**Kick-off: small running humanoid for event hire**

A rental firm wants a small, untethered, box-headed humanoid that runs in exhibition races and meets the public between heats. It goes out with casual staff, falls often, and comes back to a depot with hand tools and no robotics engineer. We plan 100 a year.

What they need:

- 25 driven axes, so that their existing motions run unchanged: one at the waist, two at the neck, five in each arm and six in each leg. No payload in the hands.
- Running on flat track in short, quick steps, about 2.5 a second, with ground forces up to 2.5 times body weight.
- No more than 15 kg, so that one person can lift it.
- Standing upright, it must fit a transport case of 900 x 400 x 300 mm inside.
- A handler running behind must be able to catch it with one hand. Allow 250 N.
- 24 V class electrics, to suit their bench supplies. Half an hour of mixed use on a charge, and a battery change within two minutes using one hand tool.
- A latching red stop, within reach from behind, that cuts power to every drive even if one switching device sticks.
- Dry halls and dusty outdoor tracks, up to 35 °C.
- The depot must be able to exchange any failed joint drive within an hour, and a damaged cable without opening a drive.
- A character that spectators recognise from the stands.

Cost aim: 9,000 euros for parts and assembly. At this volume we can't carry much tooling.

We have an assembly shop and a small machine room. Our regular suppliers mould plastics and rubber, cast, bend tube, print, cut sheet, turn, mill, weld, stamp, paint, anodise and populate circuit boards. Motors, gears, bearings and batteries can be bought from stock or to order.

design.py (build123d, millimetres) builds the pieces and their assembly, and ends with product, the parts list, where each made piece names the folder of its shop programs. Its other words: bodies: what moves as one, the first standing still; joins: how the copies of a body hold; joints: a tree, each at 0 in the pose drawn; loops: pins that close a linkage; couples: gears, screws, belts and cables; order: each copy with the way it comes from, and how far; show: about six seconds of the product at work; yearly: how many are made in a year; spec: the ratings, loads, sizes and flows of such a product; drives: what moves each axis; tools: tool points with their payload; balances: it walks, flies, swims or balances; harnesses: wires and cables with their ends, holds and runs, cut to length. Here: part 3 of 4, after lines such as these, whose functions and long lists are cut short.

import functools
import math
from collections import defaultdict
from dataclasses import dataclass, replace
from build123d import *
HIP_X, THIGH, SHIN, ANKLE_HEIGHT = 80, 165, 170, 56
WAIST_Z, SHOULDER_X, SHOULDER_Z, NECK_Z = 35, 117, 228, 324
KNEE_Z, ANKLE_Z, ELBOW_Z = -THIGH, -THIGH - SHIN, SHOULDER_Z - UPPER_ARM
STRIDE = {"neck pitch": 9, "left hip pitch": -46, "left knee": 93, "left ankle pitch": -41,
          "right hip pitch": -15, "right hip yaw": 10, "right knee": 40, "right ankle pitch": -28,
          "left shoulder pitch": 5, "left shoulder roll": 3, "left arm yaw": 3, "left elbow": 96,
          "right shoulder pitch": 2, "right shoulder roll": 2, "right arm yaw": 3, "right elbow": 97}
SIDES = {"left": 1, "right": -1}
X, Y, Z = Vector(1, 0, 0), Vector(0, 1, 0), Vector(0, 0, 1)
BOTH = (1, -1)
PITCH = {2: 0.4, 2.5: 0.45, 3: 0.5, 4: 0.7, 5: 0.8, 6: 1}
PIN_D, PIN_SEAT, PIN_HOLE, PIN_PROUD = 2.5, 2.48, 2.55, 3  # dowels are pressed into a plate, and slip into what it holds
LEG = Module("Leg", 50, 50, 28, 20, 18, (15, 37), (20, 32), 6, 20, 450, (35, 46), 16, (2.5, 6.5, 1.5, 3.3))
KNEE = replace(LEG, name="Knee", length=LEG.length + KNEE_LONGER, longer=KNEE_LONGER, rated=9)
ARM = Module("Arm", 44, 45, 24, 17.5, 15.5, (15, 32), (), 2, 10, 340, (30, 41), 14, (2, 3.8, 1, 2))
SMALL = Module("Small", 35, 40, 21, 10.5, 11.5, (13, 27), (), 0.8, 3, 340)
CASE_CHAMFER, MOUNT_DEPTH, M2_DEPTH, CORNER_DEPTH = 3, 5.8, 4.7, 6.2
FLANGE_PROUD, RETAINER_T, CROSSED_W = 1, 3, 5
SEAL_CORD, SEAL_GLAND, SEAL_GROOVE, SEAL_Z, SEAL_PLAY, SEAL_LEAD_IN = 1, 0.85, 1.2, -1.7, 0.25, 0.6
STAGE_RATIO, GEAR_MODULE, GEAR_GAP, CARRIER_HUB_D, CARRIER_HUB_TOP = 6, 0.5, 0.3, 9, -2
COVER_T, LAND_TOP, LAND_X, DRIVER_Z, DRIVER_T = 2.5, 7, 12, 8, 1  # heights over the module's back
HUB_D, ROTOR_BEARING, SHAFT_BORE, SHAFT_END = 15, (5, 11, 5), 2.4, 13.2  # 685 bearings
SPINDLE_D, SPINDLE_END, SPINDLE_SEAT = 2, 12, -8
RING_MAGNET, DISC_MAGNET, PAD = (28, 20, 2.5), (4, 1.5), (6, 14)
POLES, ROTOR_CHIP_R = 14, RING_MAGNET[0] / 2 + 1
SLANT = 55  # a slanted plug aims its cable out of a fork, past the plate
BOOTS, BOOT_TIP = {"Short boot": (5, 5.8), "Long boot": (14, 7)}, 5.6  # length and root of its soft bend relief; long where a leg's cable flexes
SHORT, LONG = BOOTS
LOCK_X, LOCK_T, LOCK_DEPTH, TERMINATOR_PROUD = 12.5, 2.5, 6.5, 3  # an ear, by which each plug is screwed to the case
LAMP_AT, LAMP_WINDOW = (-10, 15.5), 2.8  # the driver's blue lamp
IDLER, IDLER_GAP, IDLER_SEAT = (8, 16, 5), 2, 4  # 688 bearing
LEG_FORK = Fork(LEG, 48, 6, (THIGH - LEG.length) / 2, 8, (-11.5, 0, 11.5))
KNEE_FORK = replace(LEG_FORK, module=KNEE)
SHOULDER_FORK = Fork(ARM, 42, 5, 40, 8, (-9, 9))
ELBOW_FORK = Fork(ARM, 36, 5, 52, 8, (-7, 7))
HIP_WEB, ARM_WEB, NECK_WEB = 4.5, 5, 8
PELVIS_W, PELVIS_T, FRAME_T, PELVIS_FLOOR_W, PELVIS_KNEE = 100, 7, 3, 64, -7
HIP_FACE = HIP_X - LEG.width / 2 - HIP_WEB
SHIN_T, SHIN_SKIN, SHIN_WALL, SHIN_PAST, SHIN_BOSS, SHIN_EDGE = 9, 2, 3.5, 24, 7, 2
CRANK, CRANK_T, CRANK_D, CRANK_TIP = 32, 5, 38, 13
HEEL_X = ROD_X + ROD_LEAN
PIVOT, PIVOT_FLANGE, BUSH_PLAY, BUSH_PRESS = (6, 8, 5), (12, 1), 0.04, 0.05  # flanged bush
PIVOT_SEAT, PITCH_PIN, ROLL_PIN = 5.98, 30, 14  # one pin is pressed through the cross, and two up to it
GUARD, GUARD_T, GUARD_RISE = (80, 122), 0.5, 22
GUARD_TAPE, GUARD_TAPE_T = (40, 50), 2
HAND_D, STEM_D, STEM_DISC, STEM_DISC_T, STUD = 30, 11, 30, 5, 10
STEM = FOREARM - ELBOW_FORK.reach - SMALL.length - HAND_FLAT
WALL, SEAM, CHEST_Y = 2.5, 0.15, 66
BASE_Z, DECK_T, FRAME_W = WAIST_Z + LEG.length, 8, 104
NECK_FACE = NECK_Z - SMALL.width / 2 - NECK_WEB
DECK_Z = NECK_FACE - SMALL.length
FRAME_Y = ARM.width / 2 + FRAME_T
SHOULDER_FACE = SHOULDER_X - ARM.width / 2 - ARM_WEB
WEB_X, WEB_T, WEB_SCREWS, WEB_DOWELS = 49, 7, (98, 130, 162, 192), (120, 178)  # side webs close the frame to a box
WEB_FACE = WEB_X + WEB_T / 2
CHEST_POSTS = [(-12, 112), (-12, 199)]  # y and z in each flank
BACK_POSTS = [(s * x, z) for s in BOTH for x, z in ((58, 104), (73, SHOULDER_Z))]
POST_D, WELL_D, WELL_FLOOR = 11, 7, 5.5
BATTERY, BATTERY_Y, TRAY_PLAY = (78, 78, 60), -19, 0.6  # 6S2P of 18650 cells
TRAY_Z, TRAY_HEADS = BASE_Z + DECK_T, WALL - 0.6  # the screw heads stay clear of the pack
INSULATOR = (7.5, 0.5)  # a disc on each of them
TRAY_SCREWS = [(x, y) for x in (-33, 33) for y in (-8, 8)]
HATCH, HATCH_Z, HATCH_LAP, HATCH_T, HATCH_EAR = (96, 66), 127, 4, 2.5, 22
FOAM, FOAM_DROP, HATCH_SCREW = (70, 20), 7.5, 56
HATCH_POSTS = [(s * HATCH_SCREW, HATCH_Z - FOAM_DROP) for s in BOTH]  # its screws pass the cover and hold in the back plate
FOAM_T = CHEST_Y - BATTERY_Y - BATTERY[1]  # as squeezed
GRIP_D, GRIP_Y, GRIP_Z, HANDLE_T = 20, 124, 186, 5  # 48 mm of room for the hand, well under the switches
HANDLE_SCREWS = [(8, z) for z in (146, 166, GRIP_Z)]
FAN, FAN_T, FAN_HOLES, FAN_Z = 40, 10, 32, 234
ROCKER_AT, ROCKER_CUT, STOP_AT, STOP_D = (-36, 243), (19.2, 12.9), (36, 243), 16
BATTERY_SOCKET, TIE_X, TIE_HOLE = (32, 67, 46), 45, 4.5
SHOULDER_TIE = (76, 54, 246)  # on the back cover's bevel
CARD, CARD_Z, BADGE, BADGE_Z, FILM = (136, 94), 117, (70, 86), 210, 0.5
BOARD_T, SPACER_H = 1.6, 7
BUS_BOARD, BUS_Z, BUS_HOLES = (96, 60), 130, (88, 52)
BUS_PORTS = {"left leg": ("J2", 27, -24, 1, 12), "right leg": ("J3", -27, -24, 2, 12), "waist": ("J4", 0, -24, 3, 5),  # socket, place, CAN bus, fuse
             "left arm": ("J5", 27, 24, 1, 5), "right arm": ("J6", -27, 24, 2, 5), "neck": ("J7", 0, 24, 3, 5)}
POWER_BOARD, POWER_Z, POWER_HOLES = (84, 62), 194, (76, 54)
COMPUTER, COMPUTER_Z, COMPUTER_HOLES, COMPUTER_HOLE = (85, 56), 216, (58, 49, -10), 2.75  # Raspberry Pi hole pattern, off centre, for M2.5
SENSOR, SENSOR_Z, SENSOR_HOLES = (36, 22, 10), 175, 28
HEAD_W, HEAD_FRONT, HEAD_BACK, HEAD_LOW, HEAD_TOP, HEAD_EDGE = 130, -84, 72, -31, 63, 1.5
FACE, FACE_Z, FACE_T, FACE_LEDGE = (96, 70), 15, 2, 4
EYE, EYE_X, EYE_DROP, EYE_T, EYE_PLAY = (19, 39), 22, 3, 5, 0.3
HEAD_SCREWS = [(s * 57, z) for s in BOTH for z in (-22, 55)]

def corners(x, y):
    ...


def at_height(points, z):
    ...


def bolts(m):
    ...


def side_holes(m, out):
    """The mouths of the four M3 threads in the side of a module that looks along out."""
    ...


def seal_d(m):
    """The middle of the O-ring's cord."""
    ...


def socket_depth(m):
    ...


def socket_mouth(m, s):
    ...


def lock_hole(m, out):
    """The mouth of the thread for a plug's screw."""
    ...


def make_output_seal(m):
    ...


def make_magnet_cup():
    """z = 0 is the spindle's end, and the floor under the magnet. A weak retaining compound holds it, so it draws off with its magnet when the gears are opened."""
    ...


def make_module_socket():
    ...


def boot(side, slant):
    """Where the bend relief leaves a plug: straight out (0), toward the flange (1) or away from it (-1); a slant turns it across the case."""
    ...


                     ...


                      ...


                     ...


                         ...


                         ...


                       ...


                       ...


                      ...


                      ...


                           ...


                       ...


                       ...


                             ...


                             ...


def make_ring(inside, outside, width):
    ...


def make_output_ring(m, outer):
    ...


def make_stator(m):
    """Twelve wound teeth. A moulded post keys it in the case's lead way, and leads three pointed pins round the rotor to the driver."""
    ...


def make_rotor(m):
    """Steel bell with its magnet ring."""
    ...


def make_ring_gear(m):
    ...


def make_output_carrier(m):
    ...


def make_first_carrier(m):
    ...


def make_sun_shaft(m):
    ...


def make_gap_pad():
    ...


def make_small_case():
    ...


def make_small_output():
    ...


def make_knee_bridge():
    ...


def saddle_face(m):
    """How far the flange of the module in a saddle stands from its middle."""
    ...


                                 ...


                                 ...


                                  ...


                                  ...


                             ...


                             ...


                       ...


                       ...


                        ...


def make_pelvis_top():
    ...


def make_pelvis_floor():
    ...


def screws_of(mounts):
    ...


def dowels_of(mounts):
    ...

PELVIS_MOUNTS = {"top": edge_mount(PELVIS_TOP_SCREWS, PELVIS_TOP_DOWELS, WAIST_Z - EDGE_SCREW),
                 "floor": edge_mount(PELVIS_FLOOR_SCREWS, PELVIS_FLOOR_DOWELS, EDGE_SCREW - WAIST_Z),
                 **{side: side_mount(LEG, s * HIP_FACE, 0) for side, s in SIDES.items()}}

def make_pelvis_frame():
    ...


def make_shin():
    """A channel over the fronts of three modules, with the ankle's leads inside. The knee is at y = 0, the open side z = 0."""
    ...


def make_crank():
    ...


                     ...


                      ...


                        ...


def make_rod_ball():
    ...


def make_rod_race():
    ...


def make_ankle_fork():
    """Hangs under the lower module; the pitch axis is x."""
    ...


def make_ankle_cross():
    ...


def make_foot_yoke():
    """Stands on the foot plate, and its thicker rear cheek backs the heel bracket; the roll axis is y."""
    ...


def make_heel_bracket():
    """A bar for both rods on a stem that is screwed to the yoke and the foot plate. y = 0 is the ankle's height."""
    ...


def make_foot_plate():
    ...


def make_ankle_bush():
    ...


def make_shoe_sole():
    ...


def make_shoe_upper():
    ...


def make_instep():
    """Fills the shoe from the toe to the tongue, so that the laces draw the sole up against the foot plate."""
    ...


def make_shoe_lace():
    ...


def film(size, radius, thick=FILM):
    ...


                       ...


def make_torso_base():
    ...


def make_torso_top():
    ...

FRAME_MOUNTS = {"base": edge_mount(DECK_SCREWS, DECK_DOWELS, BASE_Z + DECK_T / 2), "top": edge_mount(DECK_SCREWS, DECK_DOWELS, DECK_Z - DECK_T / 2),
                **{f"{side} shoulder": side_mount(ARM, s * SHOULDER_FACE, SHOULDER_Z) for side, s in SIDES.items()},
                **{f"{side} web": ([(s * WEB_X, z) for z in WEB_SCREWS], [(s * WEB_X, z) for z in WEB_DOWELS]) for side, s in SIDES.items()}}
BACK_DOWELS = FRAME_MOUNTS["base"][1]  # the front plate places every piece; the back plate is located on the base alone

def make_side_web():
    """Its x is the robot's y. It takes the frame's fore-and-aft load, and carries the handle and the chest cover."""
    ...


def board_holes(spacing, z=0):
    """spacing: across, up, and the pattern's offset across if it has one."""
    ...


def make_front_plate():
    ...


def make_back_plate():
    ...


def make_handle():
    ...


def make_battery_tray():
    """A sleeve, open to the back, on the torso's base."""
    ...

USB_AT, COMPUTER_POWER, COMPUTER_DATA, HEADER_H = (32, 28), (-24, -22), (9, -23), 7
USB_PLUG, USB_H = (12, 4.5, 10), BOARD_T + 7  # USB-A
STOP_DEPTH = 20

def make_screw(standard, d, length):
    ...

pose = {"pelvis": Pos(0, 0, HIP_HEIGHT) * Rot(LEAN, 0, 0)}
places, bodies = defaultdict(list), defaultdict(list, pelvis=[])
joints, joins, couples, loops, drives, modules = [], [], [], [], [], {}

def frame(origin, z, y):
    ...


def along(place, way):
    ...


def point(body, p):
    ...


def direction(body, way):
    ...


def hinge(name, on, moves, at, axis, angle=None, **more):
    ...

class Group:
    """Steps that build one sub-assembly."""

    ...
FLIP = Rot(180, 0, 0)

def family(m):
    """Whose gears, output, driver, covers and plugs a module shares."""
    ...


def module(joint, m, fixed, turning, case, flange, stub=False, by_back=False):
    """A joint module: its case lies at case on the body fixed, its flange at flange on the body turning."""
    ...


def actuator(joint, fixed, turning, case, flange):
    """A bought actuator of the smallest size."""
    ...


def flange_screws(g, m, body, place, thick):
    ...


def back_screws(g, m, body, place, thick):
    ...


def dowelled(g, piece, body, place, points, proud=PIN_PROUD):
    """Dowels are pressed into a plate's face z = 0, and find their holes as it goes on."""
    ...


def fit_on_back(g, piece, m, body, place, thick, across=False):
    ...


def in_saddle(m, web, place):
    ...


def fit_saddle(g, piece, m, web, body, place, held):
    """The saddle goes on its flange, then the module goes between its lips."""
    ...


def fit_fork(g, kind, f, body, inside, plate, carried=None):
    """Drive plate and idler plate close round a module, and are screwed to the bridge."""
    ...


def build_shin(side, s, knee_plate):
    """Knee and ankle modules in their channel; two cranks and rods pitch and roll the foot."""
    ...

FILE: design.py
def build_leg(g, side, s):
    hip, fork, thigh, shin, cross, foot = (f"{side} {n}" for n in ("hip", "hip fork", "thigh", "shin", "ankle cross", "foot"))
    centre = X * (s * HIP_X)
    yaw = frame(centre - Z * (LEG_FORK.reach + LEG.length), -Z, Y)
    hinge(f"{side} hip roll", hip, fork, centre, Y * -s)
    hinge(f"{side} hip yaw", fork, thigh, yaw.position, Z * s)
    hinge(f"{side} knee", thigh, shin, centre + Z * KNEE_Z, X)
    hinge(f"{side} ankle pitch", shin, cross, centre + Z * ANKLE_Z, X)
    hinge(f"{side} ankle roll", cross, foot, centre + Z * ANKLE_Z, Y * -s)
    seat_place, front = frame(X * (s * HIP_FACE), X * s, Z * -s), frame(centre - Y * LEG.half_fork, -Y, -Z)
    roll = module(f"{side} hip roll", LEG, hip, fork, in_saddle(LEG, HIP_WEB, seat_place), front, stub=True)
    fit_saddle(g, "Hip saddle", LEG, HIP_WEB, hip, seat_place, roll)
    yaw_flange = frame(yaw.position, -Z, Y * s)  # on both legs the knee bridge's long end points inward
    upper = module(f"{side} hip yaw", LEG, fork, thigh, yaw, yaw_flange, by_back=True)
    bridge = frame(centre - Z * LEG_FORK.reach, Z, X)
    fit_on_back(upper, "Hip bridge", LEG, fork, bridge, LEG_FORK.bridge, across=True)
    upper.put("Knee bridge", thigh, yaw_flange)
    flange_screws(upper, LEG, thigh, yaw_flange, KNEE_FORK.bridge)
    knee_plate = frame(centre + Z * KNEE_Z + X * (s * LEG.half_fork), X * s, Z)
    leg = build_shin(side, s, knee_plate)
    fit_fork(leg, "Knee", KNEE_FORK, thigh, shin, knee_plate, upper)
    fit_fork(g, f"{side.title()} hip", LEG_FORK, fork, hip, front, leg)


def shoulder_seat(s):
    return frame((s * SHOULDER_FACE, 0, SHOULDER_Z), X * s, Z * -s)

def build_arm(g, side, s):
    shoulder, fork, upper, forearm, hand = (f"{side} {n}" for n in ("shoulder", "shoulder fork", "upper arm", "forearm", "hand"))
    centre, elbow = Vector(s * SHOULDER_X, 0, SHOULDER_Z), Vector(s * SHOULDER_X, 0, ELBOW_Z)
    yaw = frame(centre - Z * (SHOULDER_FORK.reach + ARM.length), -Z, Y * -s)
    wrist = frame(elbow - Z * (ELBOW_FORK.reach + SMALL.length), -Z, Y)
    hinge(f"{side} shoulder roll", shoulder, fork, centre, Y * -s)
    hinge(f"{side} arm yaw", fork, upper, yaw.position, Z * s)
    hinge(f"{side} elbow", upper, forearm, elbow, -X)
    hinge(f"{side} wrist", forearm, hand, wrist.position, Z * s)
    front, outside = frame(centre - Y * ARM.half_fork, -Y, -Z), frame(elbow + X * (s * ARM.half_fork), X * s, -Z)
    roll = module(f"{side} shoulder roll", ARM, shoulder, fork, in_saddle(ARM, ARM_WEB, shoulder_seat(s)), front, stub=True)
    fit_saddle(g, "Arm saddle", ARM, ARM_WEB, shoulder, shoulder_seat(s), roll)
    arm = module(f"{side} arm yaw", ARM, fork, upper, yaw, yaw, by_back=True)
    bridge = frame(centre - Z * SHOULDER_FORK.reach, Z, X)
    fit_on_back(arm, "Shoulder bridge", ARM, fork, bridge, SHOULDER_FORK.bridge, across=True)
    fit_saddle(arm, "Arm saddle", ARM, ARM_WEB, upper, yaw, module(f"{side} elbow", ARM, upper, forearm, in_saddle(ARM, ARM_WEB, yaw), outside, stub=True))
    end = actuator(f"{side} wrist", forearm, hand, wrist, wrist)
    bridge = Pos(elbow - Z * ELBOW_FORK.reach)
    end.put("Elbow bridge", forearm, bridge)
    back_screws(end, SMALL, forearm, bridge, ELBOW_FORK.bridge)
    end.put("Hand stem", hand, wrist)
    flange_screws(end, SMALL, hand, wrist, STEM_DISC_T)
    end.put("Hand ball", hand, wrist * Pos(0, 0, STEM))
    fit_fork(arm, "Elbow", ELBOW_FORK, forearm, upper, outside, end)
    fit_fork(g, "Shoulder", SHOULDER_FORK, fork, shoulder, front, arm)


def build_pelvis(g):
    waist = frame(Z * WAIST_Z, -Z, Y)
    hinge("waist", "pelvis", "torso", waist.position, Z)
    g.take(module("waist", LEG, "torso", "pelvis", waist, waist, by_back=True), "torso")
    fit_on_back(g, "Torso base", LEG, "torso", Pos(Z * BASE_Z), DECK_T)
    g.put("Pelvis top", "pelvis", waist)
    flange_screws(g, LEG, "pelvis", waist, PELVIS_T)
    front, back = (frame(Y * (s * LEG.width / 2), Y * s, Z) for s in (-1, 1))
    fasten = lambda mount: g.screw("Sunk screw M3x8", "pelvis", front, PELVIS_MOUNTS[mount][0], FRAME_T)
    dowelled(g, "Pelvis frame", "pelvis", front, dowels_of(PELVIS_MOUNTS))
    fasten("top")
    for side, s in SIDES.items():
        seat_place = frame(X * (s * HIP_FACE), X * s, Z * -s)
        hinge(f"{side} hip pitch", "pelvis", f"{side} hip", seat_place.position, X)
        g.take(module(f"{side} hip pitch", LEG, "pelvis", f"{side} hip", frame(seat_place.position, X * s, Y), seat_place), "pelvis", Y, 60)
        fasten(side)
    g.put("Pelvis floor", "pelvis", Pos(Z * -WAIST_Z), 60, Y)
    fasten("floor")
    dowelled(g, "Pelvis frame", "pelvis", back, PELVIS_MOUNTS["top"][1])  # the front frame has placed every piece, so the rear one takes two dowels only
    g.screw("Sunk screw M3x8", "pelvis", back, screws_of(PELVIS_MOUNTS), FRAME_T)


FRONT, BACK = (frame(Y * (s * FRAME_Y), Y * s, Z) for s in (-1, 1))
CHEST, REAR = (frame(Y * (s * CHEST_Y), Y * s, Z) for s in (-1, 1))


def fit_board(g, piece, plate, holes, z, spacer="Board spacer", screw="Button screw M3x12"):
    place = plate * Pos(0, z, 0)
    g.put(spacer, "torso", place, points=at_height(board_holes(holes), 0))
    g.put(piece, "torso", place * Pos(0, 0, SPACER_H))
    g.screw(screw, "torso", place, board_holes(holes), SPACER_H + BOARD_T)


def flank_screws(g, size, points, x):
    """Screws from both sides, at these y and z."""
    for s in BOTH:
        g.screw(size, "torso", frame((0, 0, 0), X * s, Z), [(s * y, z) for y, z in points], x)


def build_torso(g):
    under = Pos(0, 0, -FRAME_T)
    fasten = lambda mount: g.screw("Button screw M3x8", "torso", FRONT, FRAME_MOUNTS[mount][0], 0)
    dowelled(g, "Front plate", "torso", FRONT * under, dowels_of(FRAME_MOUNTS))
    fasten("base")
    for side, s in SIDES.items():
        g.put("Side web", "torso", frame(X * (s * WEB_X), X, Z), way=X)
        fasten(f"{side} web")
        name = f"{side} shoulder"
        hinge(f"{name} pitch", "torso", name, shoulder_seat(s).position, X)
        g.take(module(f"{name} pitch", ARM, "torso", name, frame(shoulder_seat(s).position, X * s, Y), shoulder_seat(s)), "torso", Y)
        fasten(name)
    neck, cheek = Pos(Z * NECK_FACE), frame((saddle_face(SMALL), 0, NECK_Z), X, Z)
    hinge("neck yaw", "torso", "neck", neck.position, Z)
    hinge("neck pitch", "neck", "head", cheek.position, X)
    top = actuator("neck yaw", "torso", "neck", neck, neck)
    top.put("Torso top", "torso", Pos(Z * DECK_Z) * FLIP)
    back_screws(top, SMALL, "torso", Pos(Z * DECK_Z) * FLIP, DECK_T)
    fit_saddle(top, "Neck saddle", SMALL, NECK_WEB, "neck", neck, actuator("neck pitch", "neck", "head", in_saddle(SMALL, NECK_WEB, neck), cheek))
    g.take(top, "torso", Y)
    fasten("top")
    dowelled(g, "Back plate", "torso", BACK * under, BACK_DOWELS)
    g.screw("Button screw M3x8", "torso", BACK, screws_of(FRAME_MOUNTS), 0)
    for s in BOTH:
        g.put("Handle arm", "torso", frame(X * (s * (WEB_FACE + HANDLE_T / 2) - HANDLE_T / 2), X, Z), way=Z * s)
    flank_screws(g, "Button screw M4x12", HANDLE_SCREWS, WEB_FACE + HANDLE_T)
    fit_board(g, "Bus board", FRONT, BUS_HOLES, BUS_Z)
    fit_board(g, "Computer", FRONT, COMPUTER_HOLES, COMPUTER_Z, "Computer spacer", "Button screw M2.5x12")
    fit_board(g, "Power board", BACK, POWER_HOLES, POWER_Z)
    receiver = g.put("Receiver", "torso", FRONT * frame((USB_AT[0], COMPUTER_Z + USB_AT[1], SPACER_H + USB_H), Y, Z), 12)
    joins.append([receiver, "Computer-1", "press"])
    g.put("Inertial sensor", "torso", FRONT * Pos(0, SENSOR_Z, 0))
    g.screw("Button screw M3x8", "torso", FRONT, [(s * SENSOR_HOLES / 2, SENSOR_Z) for s in BOTH], FRAME_T)


def inserts(g, body, place, points, host):
    joins.extend([insert, host, "press"] for insert in g.put("Insert", body, place, 8, points=at_height(points, 0)))


def close_chest(g):
    chest = Group("chest")
    cover = chest.put("Chest cover", "torso", Pos())
    for piece, z in (("Badge", BADGE_Z), ("Number card", CARD_Z)):
        joins.append([chest.put(piece, "torso", CHEST * Pos(0, z, 0)), cover, "glue"])
    g.take(chest, "torso", -Y, 80)
    flank_screws(g, "Button screw M3x12", CHEST_POSTS, WEB_FACE + WELL_FLOOR)


def close_back(g):
    back = Group("back")
    cover = back.put("Back cover", "torso", Pos())
    back.put("Fan", "torso", REAR * Pos(0, FAN_Z, -WALL - FAN_T), 70, -Z)
    fan_screws = board_holes((FAN_HOLES, FAN_HOLES), FAN_Z)
    back.screw("Button screw M3x18", "torso", REAR, fan_screws, 0)
    back.put("Fan nut", "torso", REAR * Rot(0, 180, 0), 70, points=at_height(fan_screws, WALL + FAN_T))
    joins.append([back.put("Main switch", "torso", REAR * Pos(*ROCKER_AT), 25), cover, "snap"])
    back.put("Stop button", "torso", REAR * Pos(*STOP_AT), 25)
    back.put("Stop button nut", "torso", REAR * Pos(*STOP_AT, -WALL) * FLIP, 25)
    g.take(back, "torso", Y, 140)
    g.screw("Button screw M3x8", "torso", BACK, BACK_POSTS, WELL_FLOOR)
    g.put("Handle", "torso", frame((0, GRIP_Y, GRIP_Z), X, Z), 30, X)
    flank_screws(g, "Button screw M5x16", [(GRIP_Y, GRIP_Z)], WEB_FACE + HANDLE_T)
    pack = g.put(("Battery", "Battery strap"), ("torso",) * 2, Pos(0, BATTERY_Y, TRAY_Z + WALL), 160, Y)
    joins.append([*pack, "glue"])  # the pack comes with its loop stuck under its wrap
    lid = Group("hatch")
    hatch = lid.put("Battery hatch", "torso", REAR * Pos(0, HATCH_Z, 0))
    joins.append([lid.put("Battery foam", "torso", REAR * Pos(0, HATCH_Z - FOAM_DROP, -FOAM_T), way=-Z), hatch, "glue"])
    g.take(lid, "torso", Y, 15)
    g.screw("Cap screw M4x50", "torso", REAR, HATCH_POSTS, HATCH_T)


def build_head(g):
    centre = Pos(Z * NECK_Z)
    g.put("Head base", "head", centre)
    g.steps[-1] = {"put": ["Head base-1"], "path": [direction("head", X * 3), direction("head", Z * 70)]}
    g.screw("Button screw M3x10", "head", frame((saddle_face(SMALL), 0, NECK_Z), X, Z), bolts(SMALL), STEM_DISC_T)
    top = Group("hood")
    hood = top.put("Head hood", "head", centre)
    back = centre * frame(Y * HEAD_BACK, Y, Z)
    inserts(top, "head", back * Pos(0, 0, -WALL), HEAD_SCREWS, hood)
    face = centre * frame((0, HEAD_FRONT + FACE_T, FACE_Z), -Y, Z)
    panel = top.put("Face panel", "head", face)
    eyes = top.put("Eye", "head", face, points=[(s * EYE_X, -EYE_DROP, 0) for s in BOTH])
    ears = [top.put(f"{side.title()} ear", "head", centre * Pos(X * (s * HEAD_W / 2)), way=X * s) for side, s in SIDES.items()]
    joins.extend([[piece, hood, "glue"] for piece in (panel, *ears)] + [[eye, panel, "glue"] for eye in eyes])
    g.take(top, "head", -Y, 170)
    g.screw("Button screw M3x8", "head", back, HEAD_SCREWS, 0)


# ======== Wiring
# Rails: VIN, the 6S battery, 21.6 V (25.2 V full), by the battery lead (AWG12, 18 A) to the power board and its 20 A fuse.
#        +24V, behind the power board's relay and soft start, 16 A without end and 60 A peak, by the motor bus lead (AWG12) to the bus board.
#        From there six chains on time-lag fuses, which bear twice their rating for a second: 12 A and AWG16 to each leg; 5 A and AWG22 to each arm, waist and neck.
#        Each chain has a CAN FD pair. Two chains make one bus, with the bus board in its middle and a 120 ohm terminator in the last socket of each.
#        +5V, the power board's converter, 3 A: computer, and fan behind 0.5 A. +3V3, 0.6 A, is made on the bus board and on each driver.
# Motors: each stator is soldered to the driver in its own module, whose two encoder chips read the rotor's and the output's magnet.
#        Leg chain: trunk cable to hip pitch, hip cable to hip roll, thigh cable to hip yaw, knee cable to knee, forked shin cable to both ankle modules.
#        Arm chain: chest cable to shoulder pitch, shoulder cable to shoulder roll and arm yaw, elbow cable to elbow, forearm cable to wrist.
#        Waist cable to the waist; neck cable to neck yaw, head cable to neck pitch. The small actuators have driver and encoders inside. No brakes.
# Inertial sensor: sensor lead to the bus board, which the computer reads by the data lead. Fan: its own lead to the power board.
# Main switch: switch lead, which turns on both rails. Stop button: stop lead, in series with it, through two contacts in series; it drops both the relay and the transistors of +24V, so that either cuts all drives.
# The four small plugs on the power board all differ: switch JST XH 2, stop button XH 3, fan PH 2, computer VH 2.
# Braking: a chopper on the power board holds +24V at 27.4 V at most, and burns what the joints give back when the relay is open or the pack takes no charge.
# Each limb plug is moulded onto its cable with a soft boot, and screwed to its module's case: so every loop is held on both sides of its joint.
harnesses = []
LIMB_CORES = [("GND", "black"), ("+24V", "red"), ("CANL", "green"), ("CANH", "yellow")]
LEG_CABLE, ARM_CABLE = ("AWG16", 4.6), ("AWG22", 3.6)  # supply cores, and the jacket's diameter
PLUGS = {"straight plug": (0, 0), "angled plug": (1, 0), "left-hand plug": (1, SLANT), "right-hand plug": (1, -SLANT), "branch plug": (-1, 0), "terminator": (0, 0)}
STRAIGHT, ANGLED, LEFT_HAND, RIGHT_HAND, BRANCH, TERMINATOR = PLUGS


def spots(body, s, *points):
    return [point(body, (s * x, y, z)) for x, y, z in points]


def terminal(copy, by, at, out, row, **more):
    return {"on": copy, "by": by, "at": point("torso", at), "out": direction("torso", out), "row": direction("torso", row), **more}


def tie(copy, at, way, **more):
    return {"tie": copy, "at": point("torso", at), "along": direction("torso", way), **more}


def taped(copy, at, way):
    return {"by": "tape", "on": copy, "at": point("torso", at), "along": direction("torso", way)}


def fit_plug(g, joint, out, piece=ANGLED, relief=SHORT):
    """A moulded plug in the socket of a module that looks along out."""
    unit = modules[joint]
    body, s = unit["body"], round(along(unit["place"], Y).dot(out))
    mouth = unit["place"] * socket_mouth(unit["size"], s)
    root = mouth * boot(*PLUGS[piece]).location
    parts = [Group("").put(f"{family(unit['size'])} {piece}", body, mouth)]
    if piece != TERMINATOR:
        parts.append(Group("").put(relief, body, root))
    g.step(parts, body, along(mouth, Z), 12)
    g.screw("Cap screw M2x6", body, mouth, [(LOCK_X, 0)], socket_depth(unit["size"]) + LOCK_T)
    tip = root * Pos(0, 0, BOOTS[relief][0])
    return {"on": unit["sockets"][s], "drawn": parts[-1], "by": "XT30 4", "at": point(body, tip.position), "out": direction(body, along(tip, Z))}


def port(chain):
    ref, _, y, _, _ = BUS_PORTS[chain]
    return {"board": "Bus board-1", "ref": ref, "exit": direction("torso", Z * math.copysign(1, y)), "keyed": "by label; every port has the same pins"}


def cores(amps, chain=None):
    """Net, colour and current of a limb's four cores; on the bus board each chain's nets have names of their own."""
    bus = chain and BUS_PORTS[chain][3]
    sources = ["", chain.upper().replace(" ", "_") + ">", f"CANL{bus}>", f"CANH{bus}>"] if chain else [""] * 4
    return [(source + net, colour, 0.05 if "CAN" in net else amps) for source, (net, colour) in zip(sources, LIMB_CORES)]


def limb_harness(name, cable, wires, ends, runs, holds=None, after=None, tails=()):
    """24 V and a twisted CAN pair in a thin jacket, from each plug to the next. Short tails from a splice are sleeved instead."""
    section, d = cable
    size = lambda net: "AWG22" if "CAN" in net else section
    inside = [[net, str(k), str(k), f"{colour} {size(net)}", amps] for k, (net, colour, amps) in enumerate(wires, 1)]
    kind = f"2x{section} + 2xAWG22 twisted pair, thin-wall PTFE cores, flex robot cable"
    harnesses.append({"name": name, "after": after or ends[runs[-1][-1]]["drawn"], "ends": ends, "holds": holds or {},
                      "runs": runs + [{"via": run, "cover": "sleeve"} for run in tails],
                      "cables": [{"kind": kind, "d": d, "from": run[0], "to": run[-1], "cores": inside} for run in runs],
                      "wires": [[net, f"{run[0]}.{k}", f"{run[-1]}.{k}", f"{size(net)} PTFE {colour}", amps / len(tails)]
                                for run in tails for k, (net, colour, amps) in enumerate(wires, 1)]})


def link(name, cable, wires, start, way, end, holds=None, last="b"):
    ends = {"a": start, "b": end}
    limb_harness(name, cable, wires, ends, [["a", *way, "b"]], holds, ends[last]["drawn"])


def slanted(joint, out, toward):
    """The hand of plug that leads a cable this way from the socket that looks along out."""
    return LEFT_HAND if out.cross(along(modules[joint]["place"], Z)).dot(toward) > 0 else RIGHT_HAND


def early_plug(joint, out, *how):
    """One that is screwed in before a link covers it."""
    return fit_plug(modules[joint]["group"], joint, out, *how)


def lead(name, size, wires, start, way, end, holds=None, cover="twisted", after="Inertial sensor-1"):
    """Single wires inside the torso, pin to pin."""
    via = ["a", *(point("torso", w) if isinstance(w, tuple) else w for w in way), "b"]
    harnesses.append({"name": name, "after": after, "ends": {"a": start, "b": end}, "holds": holds or {},
                      "runs": [{"via": via, "cover": cover} if cover else via],
                      "wires": [[net, f"a.{k}", f"b.{k}", f"{size} silicone {colour}", amps] for k, (net, colour, amps) in enumerate(wires, 1)]})


def wire_leg(g, side, s):
    """A way lists free lengths, holds and the points where the fitter leads the cable, on the left side of the upright robot."""
    plug = lambda joint, out, piece=ANGLED: fit_plug(g, f"{side} {joint}", out, piece, LONG)
    on = lambda body, *points: spots(body if body in pose else f"{side} {body}", s, *points)
    link(f"{side} trunk cable", LEG_CABLE, cores(8, f"{side} leg"), port(f"{side} leg"),
         [72, *on("torso", (34, -44, 86), (47, -22, 82)), "base", 205, *on("torso", (42, 26, 81), (20, 37, 72)), *on("pelvis", (20, 72, 46), (18, 84, 10))],
         plug("hip pitch", Y, STRAIGHT), {"base": tie("Torso base-1", (s * (TIE_X + TIE_HOLE), 0, BASE_Z - 2.4), Y)})
    link(f"{side} hip cable", LEG_CABLE, cores(7), plug("hip pitch", -Y, STRAIGHT),
         [315, *on("pelvis", (34, -80, -6), (104, -84, -20), (154, -58, -4), (130, -38, 30))], plug("hip roll", Z))
    # The thigh and knee loops stand wide, to spread the bend and twist of their joints' whole ranges
    link(f"{side} thigh cable", LEG_CABLE, cores(6), early_plug(f"{side} hip roll", -Z, slanted(f"{side} hip roll", -Z, X * s), LONG),
         [215, *on("hip fork", (108, -4, -34), (136, -2, -12), (152, 36, -54), (120, 38, -90))], plug("hip yaw", Y, slanted(f"{side} hip yaw", Y, X * s)))
    if side == "left":
        first, way = slanted("left hip yaw", -Y, X), [250, *on("thigh", (110, -40, -92), (146, -76, -116), (116, -78, -140))]
    else:  # round the front of the knee guard
        first, way = STRAIGHT, [270, *on("thigh", (80, -78, -72), (90, -108, -128), (106, -68, -160))]
    link(f"{side} knee cable", LEG_CABLE, cores(6), plug("hip yaw", -Y, first), way, early_plug(f"{side} knee", Z, slanted(f"{side} knee", Z, -Y), LONG), last="a")
    duct = -LEG.width / 2 - (SHIN_T - SHIN_SKIN) / 2
    ends = {"knee": early_plug(f"{side} knee", -Z), "upper": early_plug(f"{side} upper crank", -Y), "lower": early_plug(f"{side} lower crank", -Y),
            "fork": {"by": "splice", "body": f"{side} shin", "at": on("shin", (80, duct, -251))[0], "along": direction(f"{side} shin", -Z),
                     "row": direction(f"{side} shin", X), "pitch": 3}}
    limb_harness(f"{side} shin cable", LEG_CABLE, cores(4), ends,
                 [["knee", 110, *on("shin", (94, -10, -195), (98, duct, -207), (96, duct, -226), (84, duct, -236)), "fork"]], after=f"@{side} knee module",
                 tails=[["upper", 33, *on("shin", (80, duct, -230)), "fork"], ["fork", 33, *on("shin", (79, duct, -270)), "lower"]])
    plug("lower crank", Y, TERMINATOR)
    upper = modules[f"{side} upper crank"]
    joins.append([g.put("Socket cap", upper["body"], upper["place"] * socket_mouth(LEG, 1), 12), upper["sockets"][1], "press"])


def wire_arm(g, side, s):
    plug = lambda joint, *how: fit_plug(g, f"{side} {joint}", *how)
    on = lambda body, *points: spots(body if body in pose else f"{side} {body}", s, *points)
    limb_harness(f"{side} shoulder cable", ARM_CABLE, cores(1.2),
                 {"pitch": plug("shoulder pitch", Y, STRAIGHT), "roll": plug("shoulder roll", Z, BRANCH), "yaw": plug("arm yaw", Y, STRAIGHT)},
                 [["pitch", 68, *on("torso", (51, 50, 243)), "deck", 96, *on("torso", (66, 12, 260), (79, 21, 263), (83, 36, 267), (81, 51, 261)), "cover",
                   190, *on("torso", (77, 60, 212), (84, 76, 196), (96, 80, 226), (110, 54, 254)), "roll"],
                  ["roll", 112, *on("shoulder fork", (116, 52, 240), (116, 56, 198)), "yaw"]],
                 {"deck": taped("Torso top-1", (s * (FRAME_W / 2 - 1), ARM.width / 2 - 1, DECK_Z + 2), Vector(s * 0.6, -0.8, 0)),
                  "cover": tie("Back cover-1", Vector(s * SHOULDER_TIE[0], *SHOULDER_TIE[1:]) + Vector(s, 1, 0) * 1.4, -Z, after="@back")})
    # The elbow loop has slack for the arm's whole outward yaw
    link(f"{side} elbow cable", ARM_CABLE, cores(0.8), plug("arm yaw", -Y, STRAIGHT),
         [165, *on("upper arm", (118, -62, 168), (126, -52, 142), (126, -34, 124))], early_plug(f"{side} elbow", -Y), last="a")
    link(f"{side} forearm cable", ARM_CABLE, cores(0.4), plug("elbow", Y),
         [165, *on("upper arm", (130, 26, 94)), *on("forearm", (128, 46, 110), (120, 50, 70))], plug("wrist", Y, STRAIGHT))
    plug("wrist", -Y, TERMINATOR)


def wire_torso(g):
    power = lambda ref, **more: {"board": "Power board-1", "ref": ref, **more}
    bus = lambda ref, **more: {"board": "Bus board-1", "ref": ref, **more}
    header = lambda by, at: terminal("Computer-1", by, (FRONT * Pos(at[0], COMPUTER_Z + at[1], SPACER_H + BOARD_T + HEADER_H)).position, -Y, X)
    behind = lambda at, depth: (REAR * Pos(*at, -depth)).position
    pack = terminal("Battery-1", "XT60", Vector(0, BATTERY_Y, TRAY_Z + WALL) + Vector(BATTERY_SOCKET), Y, Z, exit=direction("torso", X), after="Battery-1")
    lead("battery lead", "AWG12", [("GND", "black", 18), ("VIN", "red", 18)], power("J1"), [110, (76, 40, 186), (66, 50, 148)], pack, cover=None)
    lead("motor bus lead", "AWG12", [("GND", "black", 16), ("+24V", "red", 16)], power("J2"), [130, (-77, 26, 190), (-69, -6, 140)],
         bus("J1", exit=direction("torso", Y)), cover=None)
    lead("computer lead", "AWG22", [("+5V", "red", 2.4), ("GND", "black", 2.4)], power("J6"),
         [75, (-44, 48, 168), (-62, 30, 160), "tape", 105, (-56, -34, 162), (-46, -48, 178)], header("JST XH 2", COMPUTER_POWER),
         {"tape": taped("Handle arm-2", (-WEB_FACE - HANDLE_T - 1.8, 8, 156), -Y)})
    signals = zip(("GND", "CS", "SCK", "MISO", "MOSI", "GND"), ("black", "white", "yellow", "green", "blue", "black"))
    lead("data lead", "AWG28", [(*wire, 0.02) for wire in signals], bus("J8"), [90, (42, -52, 145), (32, -44, 172), (15, -51, 186)], header("JST GH 6", COMPUTER_DATA))
    lead("sensor lead", "AWG28", [("+3V3", "red", 0.1), ("GND", "black", 0.1), ("IMU_RX", "yellow", 0.01), ("IMU_TX", "green", 0.01)], bus("J9"),
         [55, (-14, -52, 154), (-8, -46, 170)], terminal("Inertial sensor-1", "JST GH 4", (0, -FRAME_Y - SENSOR[2], SENSOR_Z), -Y, X))
    lead("fan lead", "AWG26", [("FAN", "red", 0.12), ("GND", "black", 0.12)], power("J5", after="@back"), [90, (-26, 56, 184), (4, 58, 196)],
         terminal("Fan-1", "lead", behind((-10, FAN_Z - FAN / 2), WALL + FAN_T / 2), -Z, X, pitch=1.5), after="Stop button nut-1")
    lead("switch lead", "AWG22", [("ON", "blue", 0.04), ("GND", "black", 0.04)], power("J3"), [90, (22, 50, 228), (16, 34, 240)],
         terminal("Main switch-1", "spade 4.8", behind(ROCKER_AT, 11), -Y, X, pitch=7, after="@back"))
    lead("stop lead", "AWG22", [("STOP", "yellow", 0.04), ("ON", "blue", 0.04)], power("J4"), [90, (-22, 50, 228), (-16, 34, 240)],
         terminal("Stop button-1", "spade 2.8", behind(STOP_AT, STOP_DEPTH), -Y, X, pitch=7, after="@back"))
    for side, s in SIDES.items():
        link(f"{side} chest cable", ARM_CABLE, cores(1.5, f"{side} arm"), port(f"{side} arm"),
             [90, *spots("torso", s, (36, -52, 178), (49, -54, 208))], fit_plug(g, f"{side} shoulder pitch", -Y, STRAIGHT))
    link("waist cable", ARM_CABLE, cores(1, "waist"), port("waist"), [33, point("torso", (0, -48, 85))], fit_plug(g, "waist", -Y, STRAIGHT))
    link("neck cable", ARM_CABLE, cores(0.8, "neck"), port("neck"), [126, *spots("torso", 1, (0, -54, 200), (0, -53, 242))], fit_plug(g, "neck yaw", -Y, STRAIGHT))
    link("head cable", ARM_CABLE, cores(0.4), fit_plug(g, "neck yaw", Y), [160, *spots("neck", 1, (2, 28, 304), (14, 48, 338), (-6, 60, 332))],
         fit_plug(g, "neck pitch", Y, STRAIGHT))
    fit_plug(g, "waist", Y, TERMINATOR)
    fit_plug(g, "neck pitch", -Y, TERMINATOR)


# ======== The whole robot, from the pelvis out, and its drives
robot = Group("robot")
build_pelvis(robot)
for side, s in SIDES.items():
    build_leg(robot, side, s)
guard = frame((-HIP_X - LEG.half_fork - LEG_FORK.thick, 0, KNEE_Z + GUARD_RISE), -X, Z)
tape = robot.put("Guard tape", "right thigh", guard)
sheet = robot.put("Knee guard", "right thigh", guard * Pos((GUARD[0] - LEG_FORK.width) / 2, 0, GUARD_TAPE_T))
joins += [[tape, "Knee drive plate-2", "glue"], [sheet, tape, "glue"]]
robot.put("Battery tray", "torso", Pos(Z * TRAY_Z))
heads = robot.screw("Sunk screw M3x8", "torso", Pos(Z * TRAY_Z), TRAY_SCREWS, TRAY_HEADS)
discs = robot.put("Insulating disc", "torso", Pos(Z * TRAY_Z), points=at_height(TRAY_SCREWS, TRAY_HEADS))
joins += [[*pair, "glue"] for pair in zip(discs, heads)]
build_torso(robot)
wire_torso(robot)
for side, s in SIDES.items():
    wire_leg(robot, side, s)
close_chest(robot)
for side, s in SIDES.items():
    build_arm(robot, side, s)
    wire_arm(robot, side, s)
close_back(robot)
build_head(robot)

for joint, unit in modules.items():
    m = unit["size"]
    drive = {"joint": joint, "by": unit["by"], "rated": m.rated, "peak": m.peak, "speed": 170 if "neck" in joint else m.speed, "brake": False}
    if joint.endswith("crank"):
        side, level, _ = joint.split()
        own, other = ("pitch", "roll") if level == "upper" else ("roll", "pitch")
        # Both modules drive both ankle axes, which the controller limits to one module's torque; one is named for each
        drive.update({"joint": f"{side} ankle {own}", "with": f"{side} ankle {other}", "speed": m.speed if own == "pitch" else round(m.speed * CRANK / HEEL_X)})
    drives.append(drive)


def stance(seconds, angles):
    return {"move": {joint: angle - STRIDE.get(joint, 0) for joint, angle in angles.items()}, "seconds": seconds}


def stride(up, down):
    s = SIDES[up]
    legs = {"hip pitch": (-52, -15), "hip roll": (5, 0), "hip yaw": (0, 6), "knee": (98, 40), "ankle pitch": (-36, -28), "ankle roll": (-5, 0)}
    arms = {"shoulder pitch": (30, -30), "shoulder roll": (10, 6), "arm yaw": (10, 0), "elbow": (80, 105)}
    return stance(0.55, {"waist": 10 * s, "neck yaw": -10 * s, **{f"{side} {joint}": pair[k] for joint, pair in (legs | arms).items() for k, side in enumerate((up, down))}})


WAVE = {"right shoulder pitch": -105, "right shoulder roll": 35, "right elbow": 60, "neck pitch": -8}
show = [stride("right", "left"), stride("left", "right")] * 3 + [
    stance(0.9, {**WAVE, "right arm yaw": 35, "right wrist": 60, "waist": -25, "neck yaw": -35}),
    stance(0.9, {**WAVE, "right arm yaw": -15, "right wrist": -60, "left wrist": 60, "waist": 25, "neck yaw": 45})]
show.append({"move": {joint: 0 for step in show for joint in step["move"]}, "seconds": 0.9})

# ======== Pieces
SILVER, AL6, AL7, BRONZE = "aluminium", "aluminium 6061-T6", "aluminium 7075-T6", "phosphor bronze"
MADE = [
    (AL6, SILVER, [f"{m.name} {n}" for m in (LEG, ARM) for n in ("case", "cover", "stub cover")]
     + ["Knee case", "Torso base", "Torso top", "Side web", "Hand stem", "Arm saddle", "Neck saddle"]
     + [f"{k} {n}" for k in ("Shoulder", "Elbow") for n in ("drive plate", "idler plate", "bridge")]),
    (AL7, SILVER, ["Leg flange", "Arm flange", "Leg retainer", "Arm retainer", "Front plate", "Back plate", "Pelvis top", "Pelvis floor", "Pelvis frame",
                   "Hip saddle", "Hip bridge", "Knee bridge", "Shin", "Crank", "Ankle fork", "Ankle cross", "Foot yoke", "Heel bracket", "Foot plate"]
     + [f"{k} {n} plate" for k in ("Left hip", "Right hip", "Knee") for n in ("drive", "idler")]),
    (AL7, "black paint", ["Long rod", "Short rod", "Handle arm", "Battery hatch"]),
    (BRONZE, "bronze", ["Magnet cup"]),
    (AL6, "black paint", ["Handle"]),
    ("stainless spring steel 301", "steel", ["Leg thrust plate", "Arm thrust plate"]),
    ("PA12", "#1c2126 plastic", ["Chest cover", "Back cover", "Battery tray", "Instep"]),
    ("PA12", "#f1ede2 paint", ["Head hood", "Head base", "Left ear", "Right ear"]),
    ("acrylic", "#20262c plastic", ["Face panel"]),
    ("acrylic", "#dfe6f2 plastic", ["Eye"]),
    ("PET", "#c9ced3 plastic", ["Knee guard"]),
    ("PET", "#3fa9dc plastic", ["Badge"]),
    ("PET", "#f4f4f4 plastic", ["Number card"]),
    ("FR4", "green plastic", ["Leg driver", "Arm driver", "Bus board", "Power board"]),
]
pieces = {n: {"folder": n.lower().replace(" ", "_"), "material": material, "finish": finish} for material, finish, names in MADE for n in names}
STANDARDS = {"Sunk": "ISO10642", "Button": "ISO7380", "Cap": "ISO4762"}


def buy(piece, name, material=None, finish=None, grams=None, **more):
    pieces[piece] = {k: v for k, v in {"bought": name, "material": material, "finish": finish, "grams": grams, **more}.items() if v is not None}


def female(points, into, d, depth, pitch=None):
    return [{"male": False, "d": d, "pitch": pitch or PITCH[d], "from": list(p), "to": list(Vector(p) + into * depth)} for p in points]


for name in places:
    if " screw M" in name:
        buy(name, f"{STANDARDS[name.split()[0]]} {name.split()[-1]}", finish="zinc steel")
for m, motor, masses in ((LEG, "4007, 24 V, 0.085 Nm/A, 0.2 Nm rated, 0.66 Nm peak", (48, 30, 25, 48, 26, 3, 11, 13)),
                         (ARM, "3407, 24 V, 0.08 Nm/A, 0.08 Nm rated, 0.4 Nm peak", (34, 25, 14, 28, 12, 3, 9, 12))):
    teeth = "/".join(str(k * m.sun_teeth) for k in (1, STAGE_RATIO // 2 - 1, STAGE_RATIO - 1))
    gears = f"two-stage planetary reducer set {STAGE_RATIO ** 2}:1, module {GEAR_MODULE}, {teeth} teeth, ring {m.bore - 2} mm, {m.peak} Nm peak"
    crossed = f"crossed-roller bearing {m.bearing[0]}x{m.bore}x{CROSSED_W}"
    parts = zip(("stator", "rotor", "ring gear", "output carrier", "first carrier", "sun shaft", "output bearing inner", "output bearing outer"),
                [f"frameless outer-rotor motor {motor}, {POLES} poles"] * 2 + [gears] * 4 + [crossed] * 2, masses)
    for part, name, grams in parts:
        buy(f"{m.name} {part}", name, "steel", "copper" if part == "stator" else "steel", grams)
    pieces[f"{m.name} output carrier"]["threads"] = female([(0, 0, CARRIER_HUB_TOP)], -Z, 4, CARRIER_HUB_TOP - SPINDLE_SEAT - 0.4)
    buy(f"{m.name} output seal", f"ORING {seal_d(m) - SEAL_CORD}x{SEAL_CORD}", "rubber NBR", "black rubber")
for part, finish, grams in (("stator", "copper", 77), ("rotor", "steel", 41)):
    buy(f"Knee {part}", f"frameless outer-rotor motor 4012, 24 V, 0.085 Nm/A, 0.3 Nm rated, 1.1 Nm peak, {POLES} poles", "steel", finish, grams)
buy("Knee sun shaft", pieces["Leg sun shaft"]["bought"], "steel", "steel", 3.6)  # the leg's reducer set, ordered with a longer shaft
for m in (LEG, KNEE, ARM):
    buy(f"{m.name} encoder spindle", f"ISO2338 {SPINDLE_D}x{SPINDLE_SEAT - m.back(SPINDLE_END)}")
for part in ("inner", "outer"):
    buy(f"Rotor bearing {part}", "BEARING 685")
    buy(f"Idler bearing {part}", "BEARING 688")
buy("Ankle bush", "flanged plain bush GFM-0608-05, dry running, 80 MPa", "PA6-GF30", "grey plastic", 0.3)
for part, grams in (("race", 3), ("ball", 6)):
    buy(f"Rod bearing {part}", "spherical plain bearing GEG5C 5x16x9, PTFE lined", "steel", "steel", grams)
SERVO = "servo actuator 35 mm, 24 V, planetary 32:1, 3 Nm peak, two encoders, CAN FD"
buy("Small actuator case", SERVO, "aluminium", SILVER, 125,
    threads=female(at_height(corners(SMALL.corner, SMALL.corner), -SMALL.length), Z, 2.5, 9) + [t for out in (Y, -Y) for t in female(side_holes(SMALL, out), -out, 3, MOUNT_DEPTH)]
    + [t for out in (Y, -Y) for t in female(lock_hole(SMALL, out), -out, 2, M2_DEPTH)])
buy("Small actuator output", SERVO, "steel", "steel", 25, threads=female(at_height(bolts(SMALL), 0), -Z, 3, 7))
SHOE = "child's laced canvas shoe, 170 mm"
buy("Shoe sole", SHOE, "rubber", "#eeeeea rubber", 85)
buy("Shoe upper", SHOE, "fabric", "black fabric", 20)
buy("Shoe lace", SHOE, "fabric", "white fabric", 2)
buy("Rotor encoder magnet", f"encoder ring magnet 28x20x2.5, NdFeB N35SH, {POLES} poles on its face", "steel", "nickel", 5.6)
buy("Output encoder magnet", "encoder disc magnet 4x1.5, NdFeB N35SH, diametrically magnetised", "steel", "nickel", 0.14)
buy("Gap pad", "thermal gap pad 6x14x1.5, 3 W/mK", "silicone", "grey rubber", 0.3)  # squeezed to 1
buy("Light pipe", "light pipe 2.7x6", "PC", "clear", 0.04)
DOWELS = {"Short dowel": (PIN_D, 6), "Long dowel": (PIN_D, 10), "Ankle roll pin": (PIVOT[0], ROLL_PIN), "Ankle pitch pin": (PIVOT[0], PITCH_PIN)}
for name, (d, length) in DOWELS.items():
    buy(name, f"ISO2338 {d}x{length}")
buy("Module socket", "AMASS XT30PW 2+2 board socket, male, with two anchor legs", "PA6", "black plastic", 1.5)
buy("Socket cap", "XT30 2+2 dust cap", "silicone", "black rubber", 0.5)
MOULDED_PLUG = "XT30 2+2 plug with screw lock and a TPU boot of 80 Shore A, moulded onto its cable"
for name in places:
    if name.endswith("plug"):
        buy(name, MOULDED_PLUG, "PA6", "#2b2e33 plastic", 2)
    elif name in BOOTS:
        buy(name, MOULDED_PLUG, "TPU", "black rubber", 0.3 if name == LONG else 0.1)
    elif name.endswith(TERMINATOR):
        buy(name, f"XT30 2+2 {name.lower()} plug with screw lock, 120 ohm across its CAN pins", "PA6", "#2b2e33 plastic", 1)
buy("Guard tape", "double-sided foam tape 40x50x2", "foam", "grey rubber", 1)

buy("Battery foam", "self-adhesive soft EPDM foam 70x20x10", "foam", "black rubber", 1)
buy("Insulating disc", "self-adhesive polyester disc 7.5x0.5", "PET", "black plastic", 0.03)
buy("Fan nut", "ISO10511 M3")
buy("Ball spacer", "steel spacer 5.1x8x2", "steel", "steel", 0.5)
buy("Hand ball", "ball knob 30 mm with M6 insert, rubber coated", "bakelite", "black plastic", 19, threads=female([(0, 0, 0)], Z, 6, STUD + 2))
buy("Board spacer", "nylon spacer 3.2x6x7", "PA6", "white plastic", 0.15)
buy("Computer spacer", "nylon spacer 2.7x5x7", "PA6", "white plastic", 0.1)
buy("Insert", "INSERT M3x4")
PACK = "lithium-ion battery pack 6S2P 21.6 V 6 Ah 130 Wh, 60 A, with protection board, thermistor, XT60 socket and pull loop"
buy("Battery", PACK, "ABS", "#27508c plastic", 680)
buy("Battery strap", PACK, "fabric", "black fabric", 1)
buy("Computer", "single-board computer RK3588S with heat sink and Wi-Fi, 5 V 12 W", "FR4", "#1d5a3a plastic", 110)
buy("Receiver", "USB game-controller receiver 2.4 GHz", "ABS", "black plastic", 3)
buy("Inertial sensor", "inertial measurement unit, 3.3 V, UART", "aluminium", "#b22a22 paint", 15)
buy("Fan", "fan 40x40x10 5 V 0.6 W", "PBT-GF30", "black plastic", 14)
buy("Main switch", "SWITCH rocker")
STOP = "latching stop button 16 mm, two normally closed contacts linked in series, 30 V 1 A"
buy("Stop button", STOP, "PA6", "red plastic", 14, threads=[{"male": True, "d": STOP_D, "pitch": 1, "from": [0, 0, 0], "to": [0, 0, -STOP_DEPTH]}])
buy("Stop button nut", "panel nut M16x1", "PA6", "black plastic", 1, threads=female([(0, 0, 0)], Z, STOP_D, 3, 1))


def copies(piece, shape=None):
    """Every copy of a piece, in its place."""
    if " screw M" in piece:
        shape = make_screw(STANDARDS[piece.split()[0]], *map(float, piece.rpartition(" M")[2].split("x")))
    return [place * shape for place in places[piece]]


if __name__ == "__main__":
    assembly = Compound(children=[
        *copies("Leg case", make_leg_case()),  # Leg case
        *copies("Rotor bearing outer", make_ring(7.3, *ROTOR_BEARING[1:])),  # Rotor bearing outer
        *copies("Rotor bearing inner", make_ring(ROTOR_BEARING[0], 6.9, ROTOR_BEARING[2])),  # Rotor bearing inner
        *copies("Leg stator", make_stator(LEG)),  # Leg stator
        *copies("Leg thrust plate", make_leg_thrust_plate()),  # Leg thrust plate
        *copies("Leg ring gear", make_ring_gear(LEG)),  # Leg ring gear
        *copies("Leg sun shaft", make_sun_shaft(LEG)),  # Leg sun shaft
        *copies("Leg rotor", make_rotor(LEG)),  # Leg rotor
        *copies("Rotor encoder magnet", make_ring(RING_MAGNET[1], RING_MAGNET[0], RING_MAGNET[2])),  # Rotor encoder magnet
        *copies("Leg first carrier", make_first_carrier(LEG)),  # Leg first carrier
        *copies("Leg output carrier", make_output_carrier(LEG)),  # Leg output carrier
        *copies("Leg encoder spindle", make_ring(0, SPINDLE_D, SPINDLE_SEAT - LEG.back(SPINDLE_END))),  # Leg encoder spindle
        *copies("Leg output bearing inner", make_output_ring(LEG, False)),  # Leg output bearing inner
        *copies("Leg output bearing outer", make_output_ring(LEG, True)),  # Leg output bearing outer
        *copies("Leg flange", make_leg_flange()),  # Leg flange
        *copies("Sunk screw M4x8"),  # Sunk screw M4x8
        *copies("Leg retainer", make_leg_retainer()),  # Leg retainer
        *copies("Leg output seal", make_output_seal(LEG)),  # Leg output seal
        *copies("Magnet cup", make_magnet_cup()),  # Magnet cup
        *copies("Output encoder magnet", make_ring(0, *DISC_MAGNET)),  # Output encoder magnet
        *copies("Leg driver", make_leg_driver()),  # Leg driver
        *copies("Module socket", make_module_socket()),  # Module socket
        *copies("Cap screw M2x5"),  # Cap screw M2x5
        *copies("Gap pad", make_gap_pad()),  # Gap pad
        *copies("Leg cover", make_leg_cover()),  # Leg cover
        *copies("Light pipe", make_ring(0, LAMP_WINDOW - 0.1, LAND_TOP - 1)),  # Light pipe
        *copies("Torso base", make_torso_base()),  # Torso base
        *copies("Sunk screw M2.5x16"),  # Sunk screw M2.5x16
        *copies("Pelvis top", make_pelvis_top()),  # Pelvis top
        *copies("Sunk screw M3x12"),  # Sunk screw M3x12
        *copies("Pelvis frame", make_pelvis_frame()),  # Pelvis frame
        *copies("Sunk screw M2.5x8"),  # Sunk screw M2.5x8
        *copies("Pelvis floor", make_pelvis_floor()),  # Pelvis floor
        *copies("Sunk screw M3x8"),  # Sunk screw M3x8
        *copies("Leg stub cover", make_leg_stub_cover()),  # Leg stub cover
        *copies("Hip saddle", make_hip_saddle()),  # Hip saddle
        *copies("Sunk screw M3x10"),  # Sunk screw M3x10
        *copies("Hip bridge", make_hip_bridge()),  # Hip bridge
        *copies("Knee bridge", make_knee_bridge()),  # Knee bridge
        *copies("Knee case", make_knee_case()),  # Knee case
        *copies("Knee stator", make_stator(KNEE)),  # Knee stator
        *copies("Knee sun shaft", make_sun_shaft(KNEE)),  # Knee sun shaft
        *copies("Knee rotor", make_rotor(KNEE)),  # Knee rotor
        *copies("Knee encoder spindle", make_ring(0, SPINDLE_D, SPINDLE_SEAT - KNEE.back(SPINDLE_END))),  # Knee encoder spindle
        *copies("Sunk screw M3x14"),  # Sunk screw M3x14
        *copies("Shin", make_shin()),  # Shin
        *copies("Ankle fork", make_ankle_fork()),  # Ankle fork
        *copies("Crank", make_crank()),  # Crank
        *copies("Foot yoke", make_foot_yoke()),  # Foot yoke
        *copies("Ankle cross", make_ankle_cross()),  # Ankle cross
        *copies("Ankle bush", make_ankle_bush()),  # Ankle bush
        *copies("Ankle roll pin", make_ring(0, *DOWELS["Ankle roll pin"])),  # Ankle roll pin
        *copies("Ankle pitch pin", make_ring(0, *DOWELS["Ankle pitch pin"])),  # Ankle pitch pin
        *copies("Short dowel", make_ring(0, *DOWELS["Short dowel"])),  # Short dowel
        *copies("Long dowel", make_ring(0, *DOWELS["Long dowel"])),  # Long dowel
        *copies("Instep", make_instep()),  # Instep
        *copies("Foot plate", make_foot_plate()),  # Foot plate
        *copies("Sunk screw M4x12"),  # Sunk screw M4x12
        *copies("Heel bracket", make_heel_bracket()),  # Heel bracket
        *copies("Shoe sole", make_shoe_sole()),  # Shoe sole
        *copies("Shoe upper", make_shoe_upper()),  # Shoe upper
        *copies("Shoe lace", make_shoe_lace()),  # Shoe lace
        *copies("Long rod", make_long_rod()),  # Long rod
        *copies("Rod bearing race", make_rod_race()),  # Rod bearing race
        *copies("Rod bearing ball", make_rod_ball()),  # Rod bearing ball
        *copies("Ball spacer", make_ball_spacer()),  # Ball spacer
        *copies("Cap screw M5x20"),  # Cap screw M5x20
        *copies("Cap screw M5x16"),  # Cap screw M5x16
        *copies("Short rod", make_short_rod()),  # Short rod
        *copies("Knee drive plate", make_knee_drive_plate()),  # Knee drive plate
        *copies("Knee idler plate", make_knee_idler_plate()),  # Knee idler plate
        *copies("Idler bearing outer", make_ring(11, *IDLER[1:])),  # Idler bearing outer
        *copies("Idler bearing inner", make_ring(IDLER[0], 10.6, IDLER[2])),  # Idler bearing inner
        *copies("Left hip drive plate", make_left_hip_drive_plate()),  # Left hip drive plate
        *copies("Left hip idler plate", make_left_hip_idler_plate()),  # Left hip idler plate
        *copies("Right hip drive plate", make_right_hip_drive_plate()),  # Right hip drive plate
        *copies("Right hip idler plate", make_right_hip_idler_plate()),  # Right hip idler plate
        *copies("Guard tape", film(GUARD_TAPE, 3, GUARD_TAPE_T)),  # Guard tape
        *copies("Knee guard", make_knee_guard()),  # Knee guard
        *copies("Battery tray", make_battery_tray()),  # Battery tray
        *copies("Insulating disc", make_ring(0, *INSULATOR)),  # Insulating disc
        *copies("Front plate", make_front_plate()),  # Front plate
        *copies("Side web", make_side_web()),  # Side web
        *copies("Arm case", make_arm_case()),  # Arm case
        *copies("Arm stator", make_stator(ARM)),  # Arm stator
        *copies("Arm thrust plate", make_arm_thrust_plate()),  # Arm thrust plate
        *copies("Arm ring gear", make_ring_gear(ARM)),  # Arm ring gear
        *copies("Arm sun shaft", make_sun_shaft(ARM)),  # Arm sun shaft
        *copies("Arm rotor", make_rotor(ARM)),  # Arm rotor
        *copies("Arm first carrier", make_first_carrier(ARM)),  # Arm first carrier
        *copies("Arm output carrier", make_output_carrier(ARM)),  # Arm output carrier
        *copies("Arm encoder spindle", make_ring(0, SPINDLE_D, SPINDLE_SEAT - ARM.back(SPINDLE_END))),  # Arm encoder spindle
        *copies("Arm output bearing inner", make_output_ring(ARM, False)),  # Arm output bearing inner
        *copies("Arm output bearing outer", make_output_ring(ARM, True)),  # Arm output bearing outer
        *copies("Arm flange", make_arm_flange()),  # Arm flange
        *copies("Arm retainer", make_arm_retainer()),  # Arm retainer
        *copies("Arm output seal", make_output_seal(ARM)),  # Arm output seal
        *copies("Arm driver", make_arm_driver()),  # Arm driver
        *copies("Arm cover", make_arm_cover()),  # Arm cover
        *copies("Small actuator case", make_small_case()),  # Small actuator case
        *copies("Small actuator output", make_small_output()),  # Small actuator output
        *copies("Torso top", make_torso_top()),  # Torso top
        *copies("Neck saddle", make_neck_saddle()),  # Neck saddle
        *copies("Button screw M3x8"),  # Button screw M3x8
        *copies("Back plate", make_back_plate()),  # Back plate
        *copies("Handle", make_handle()),  # Handle
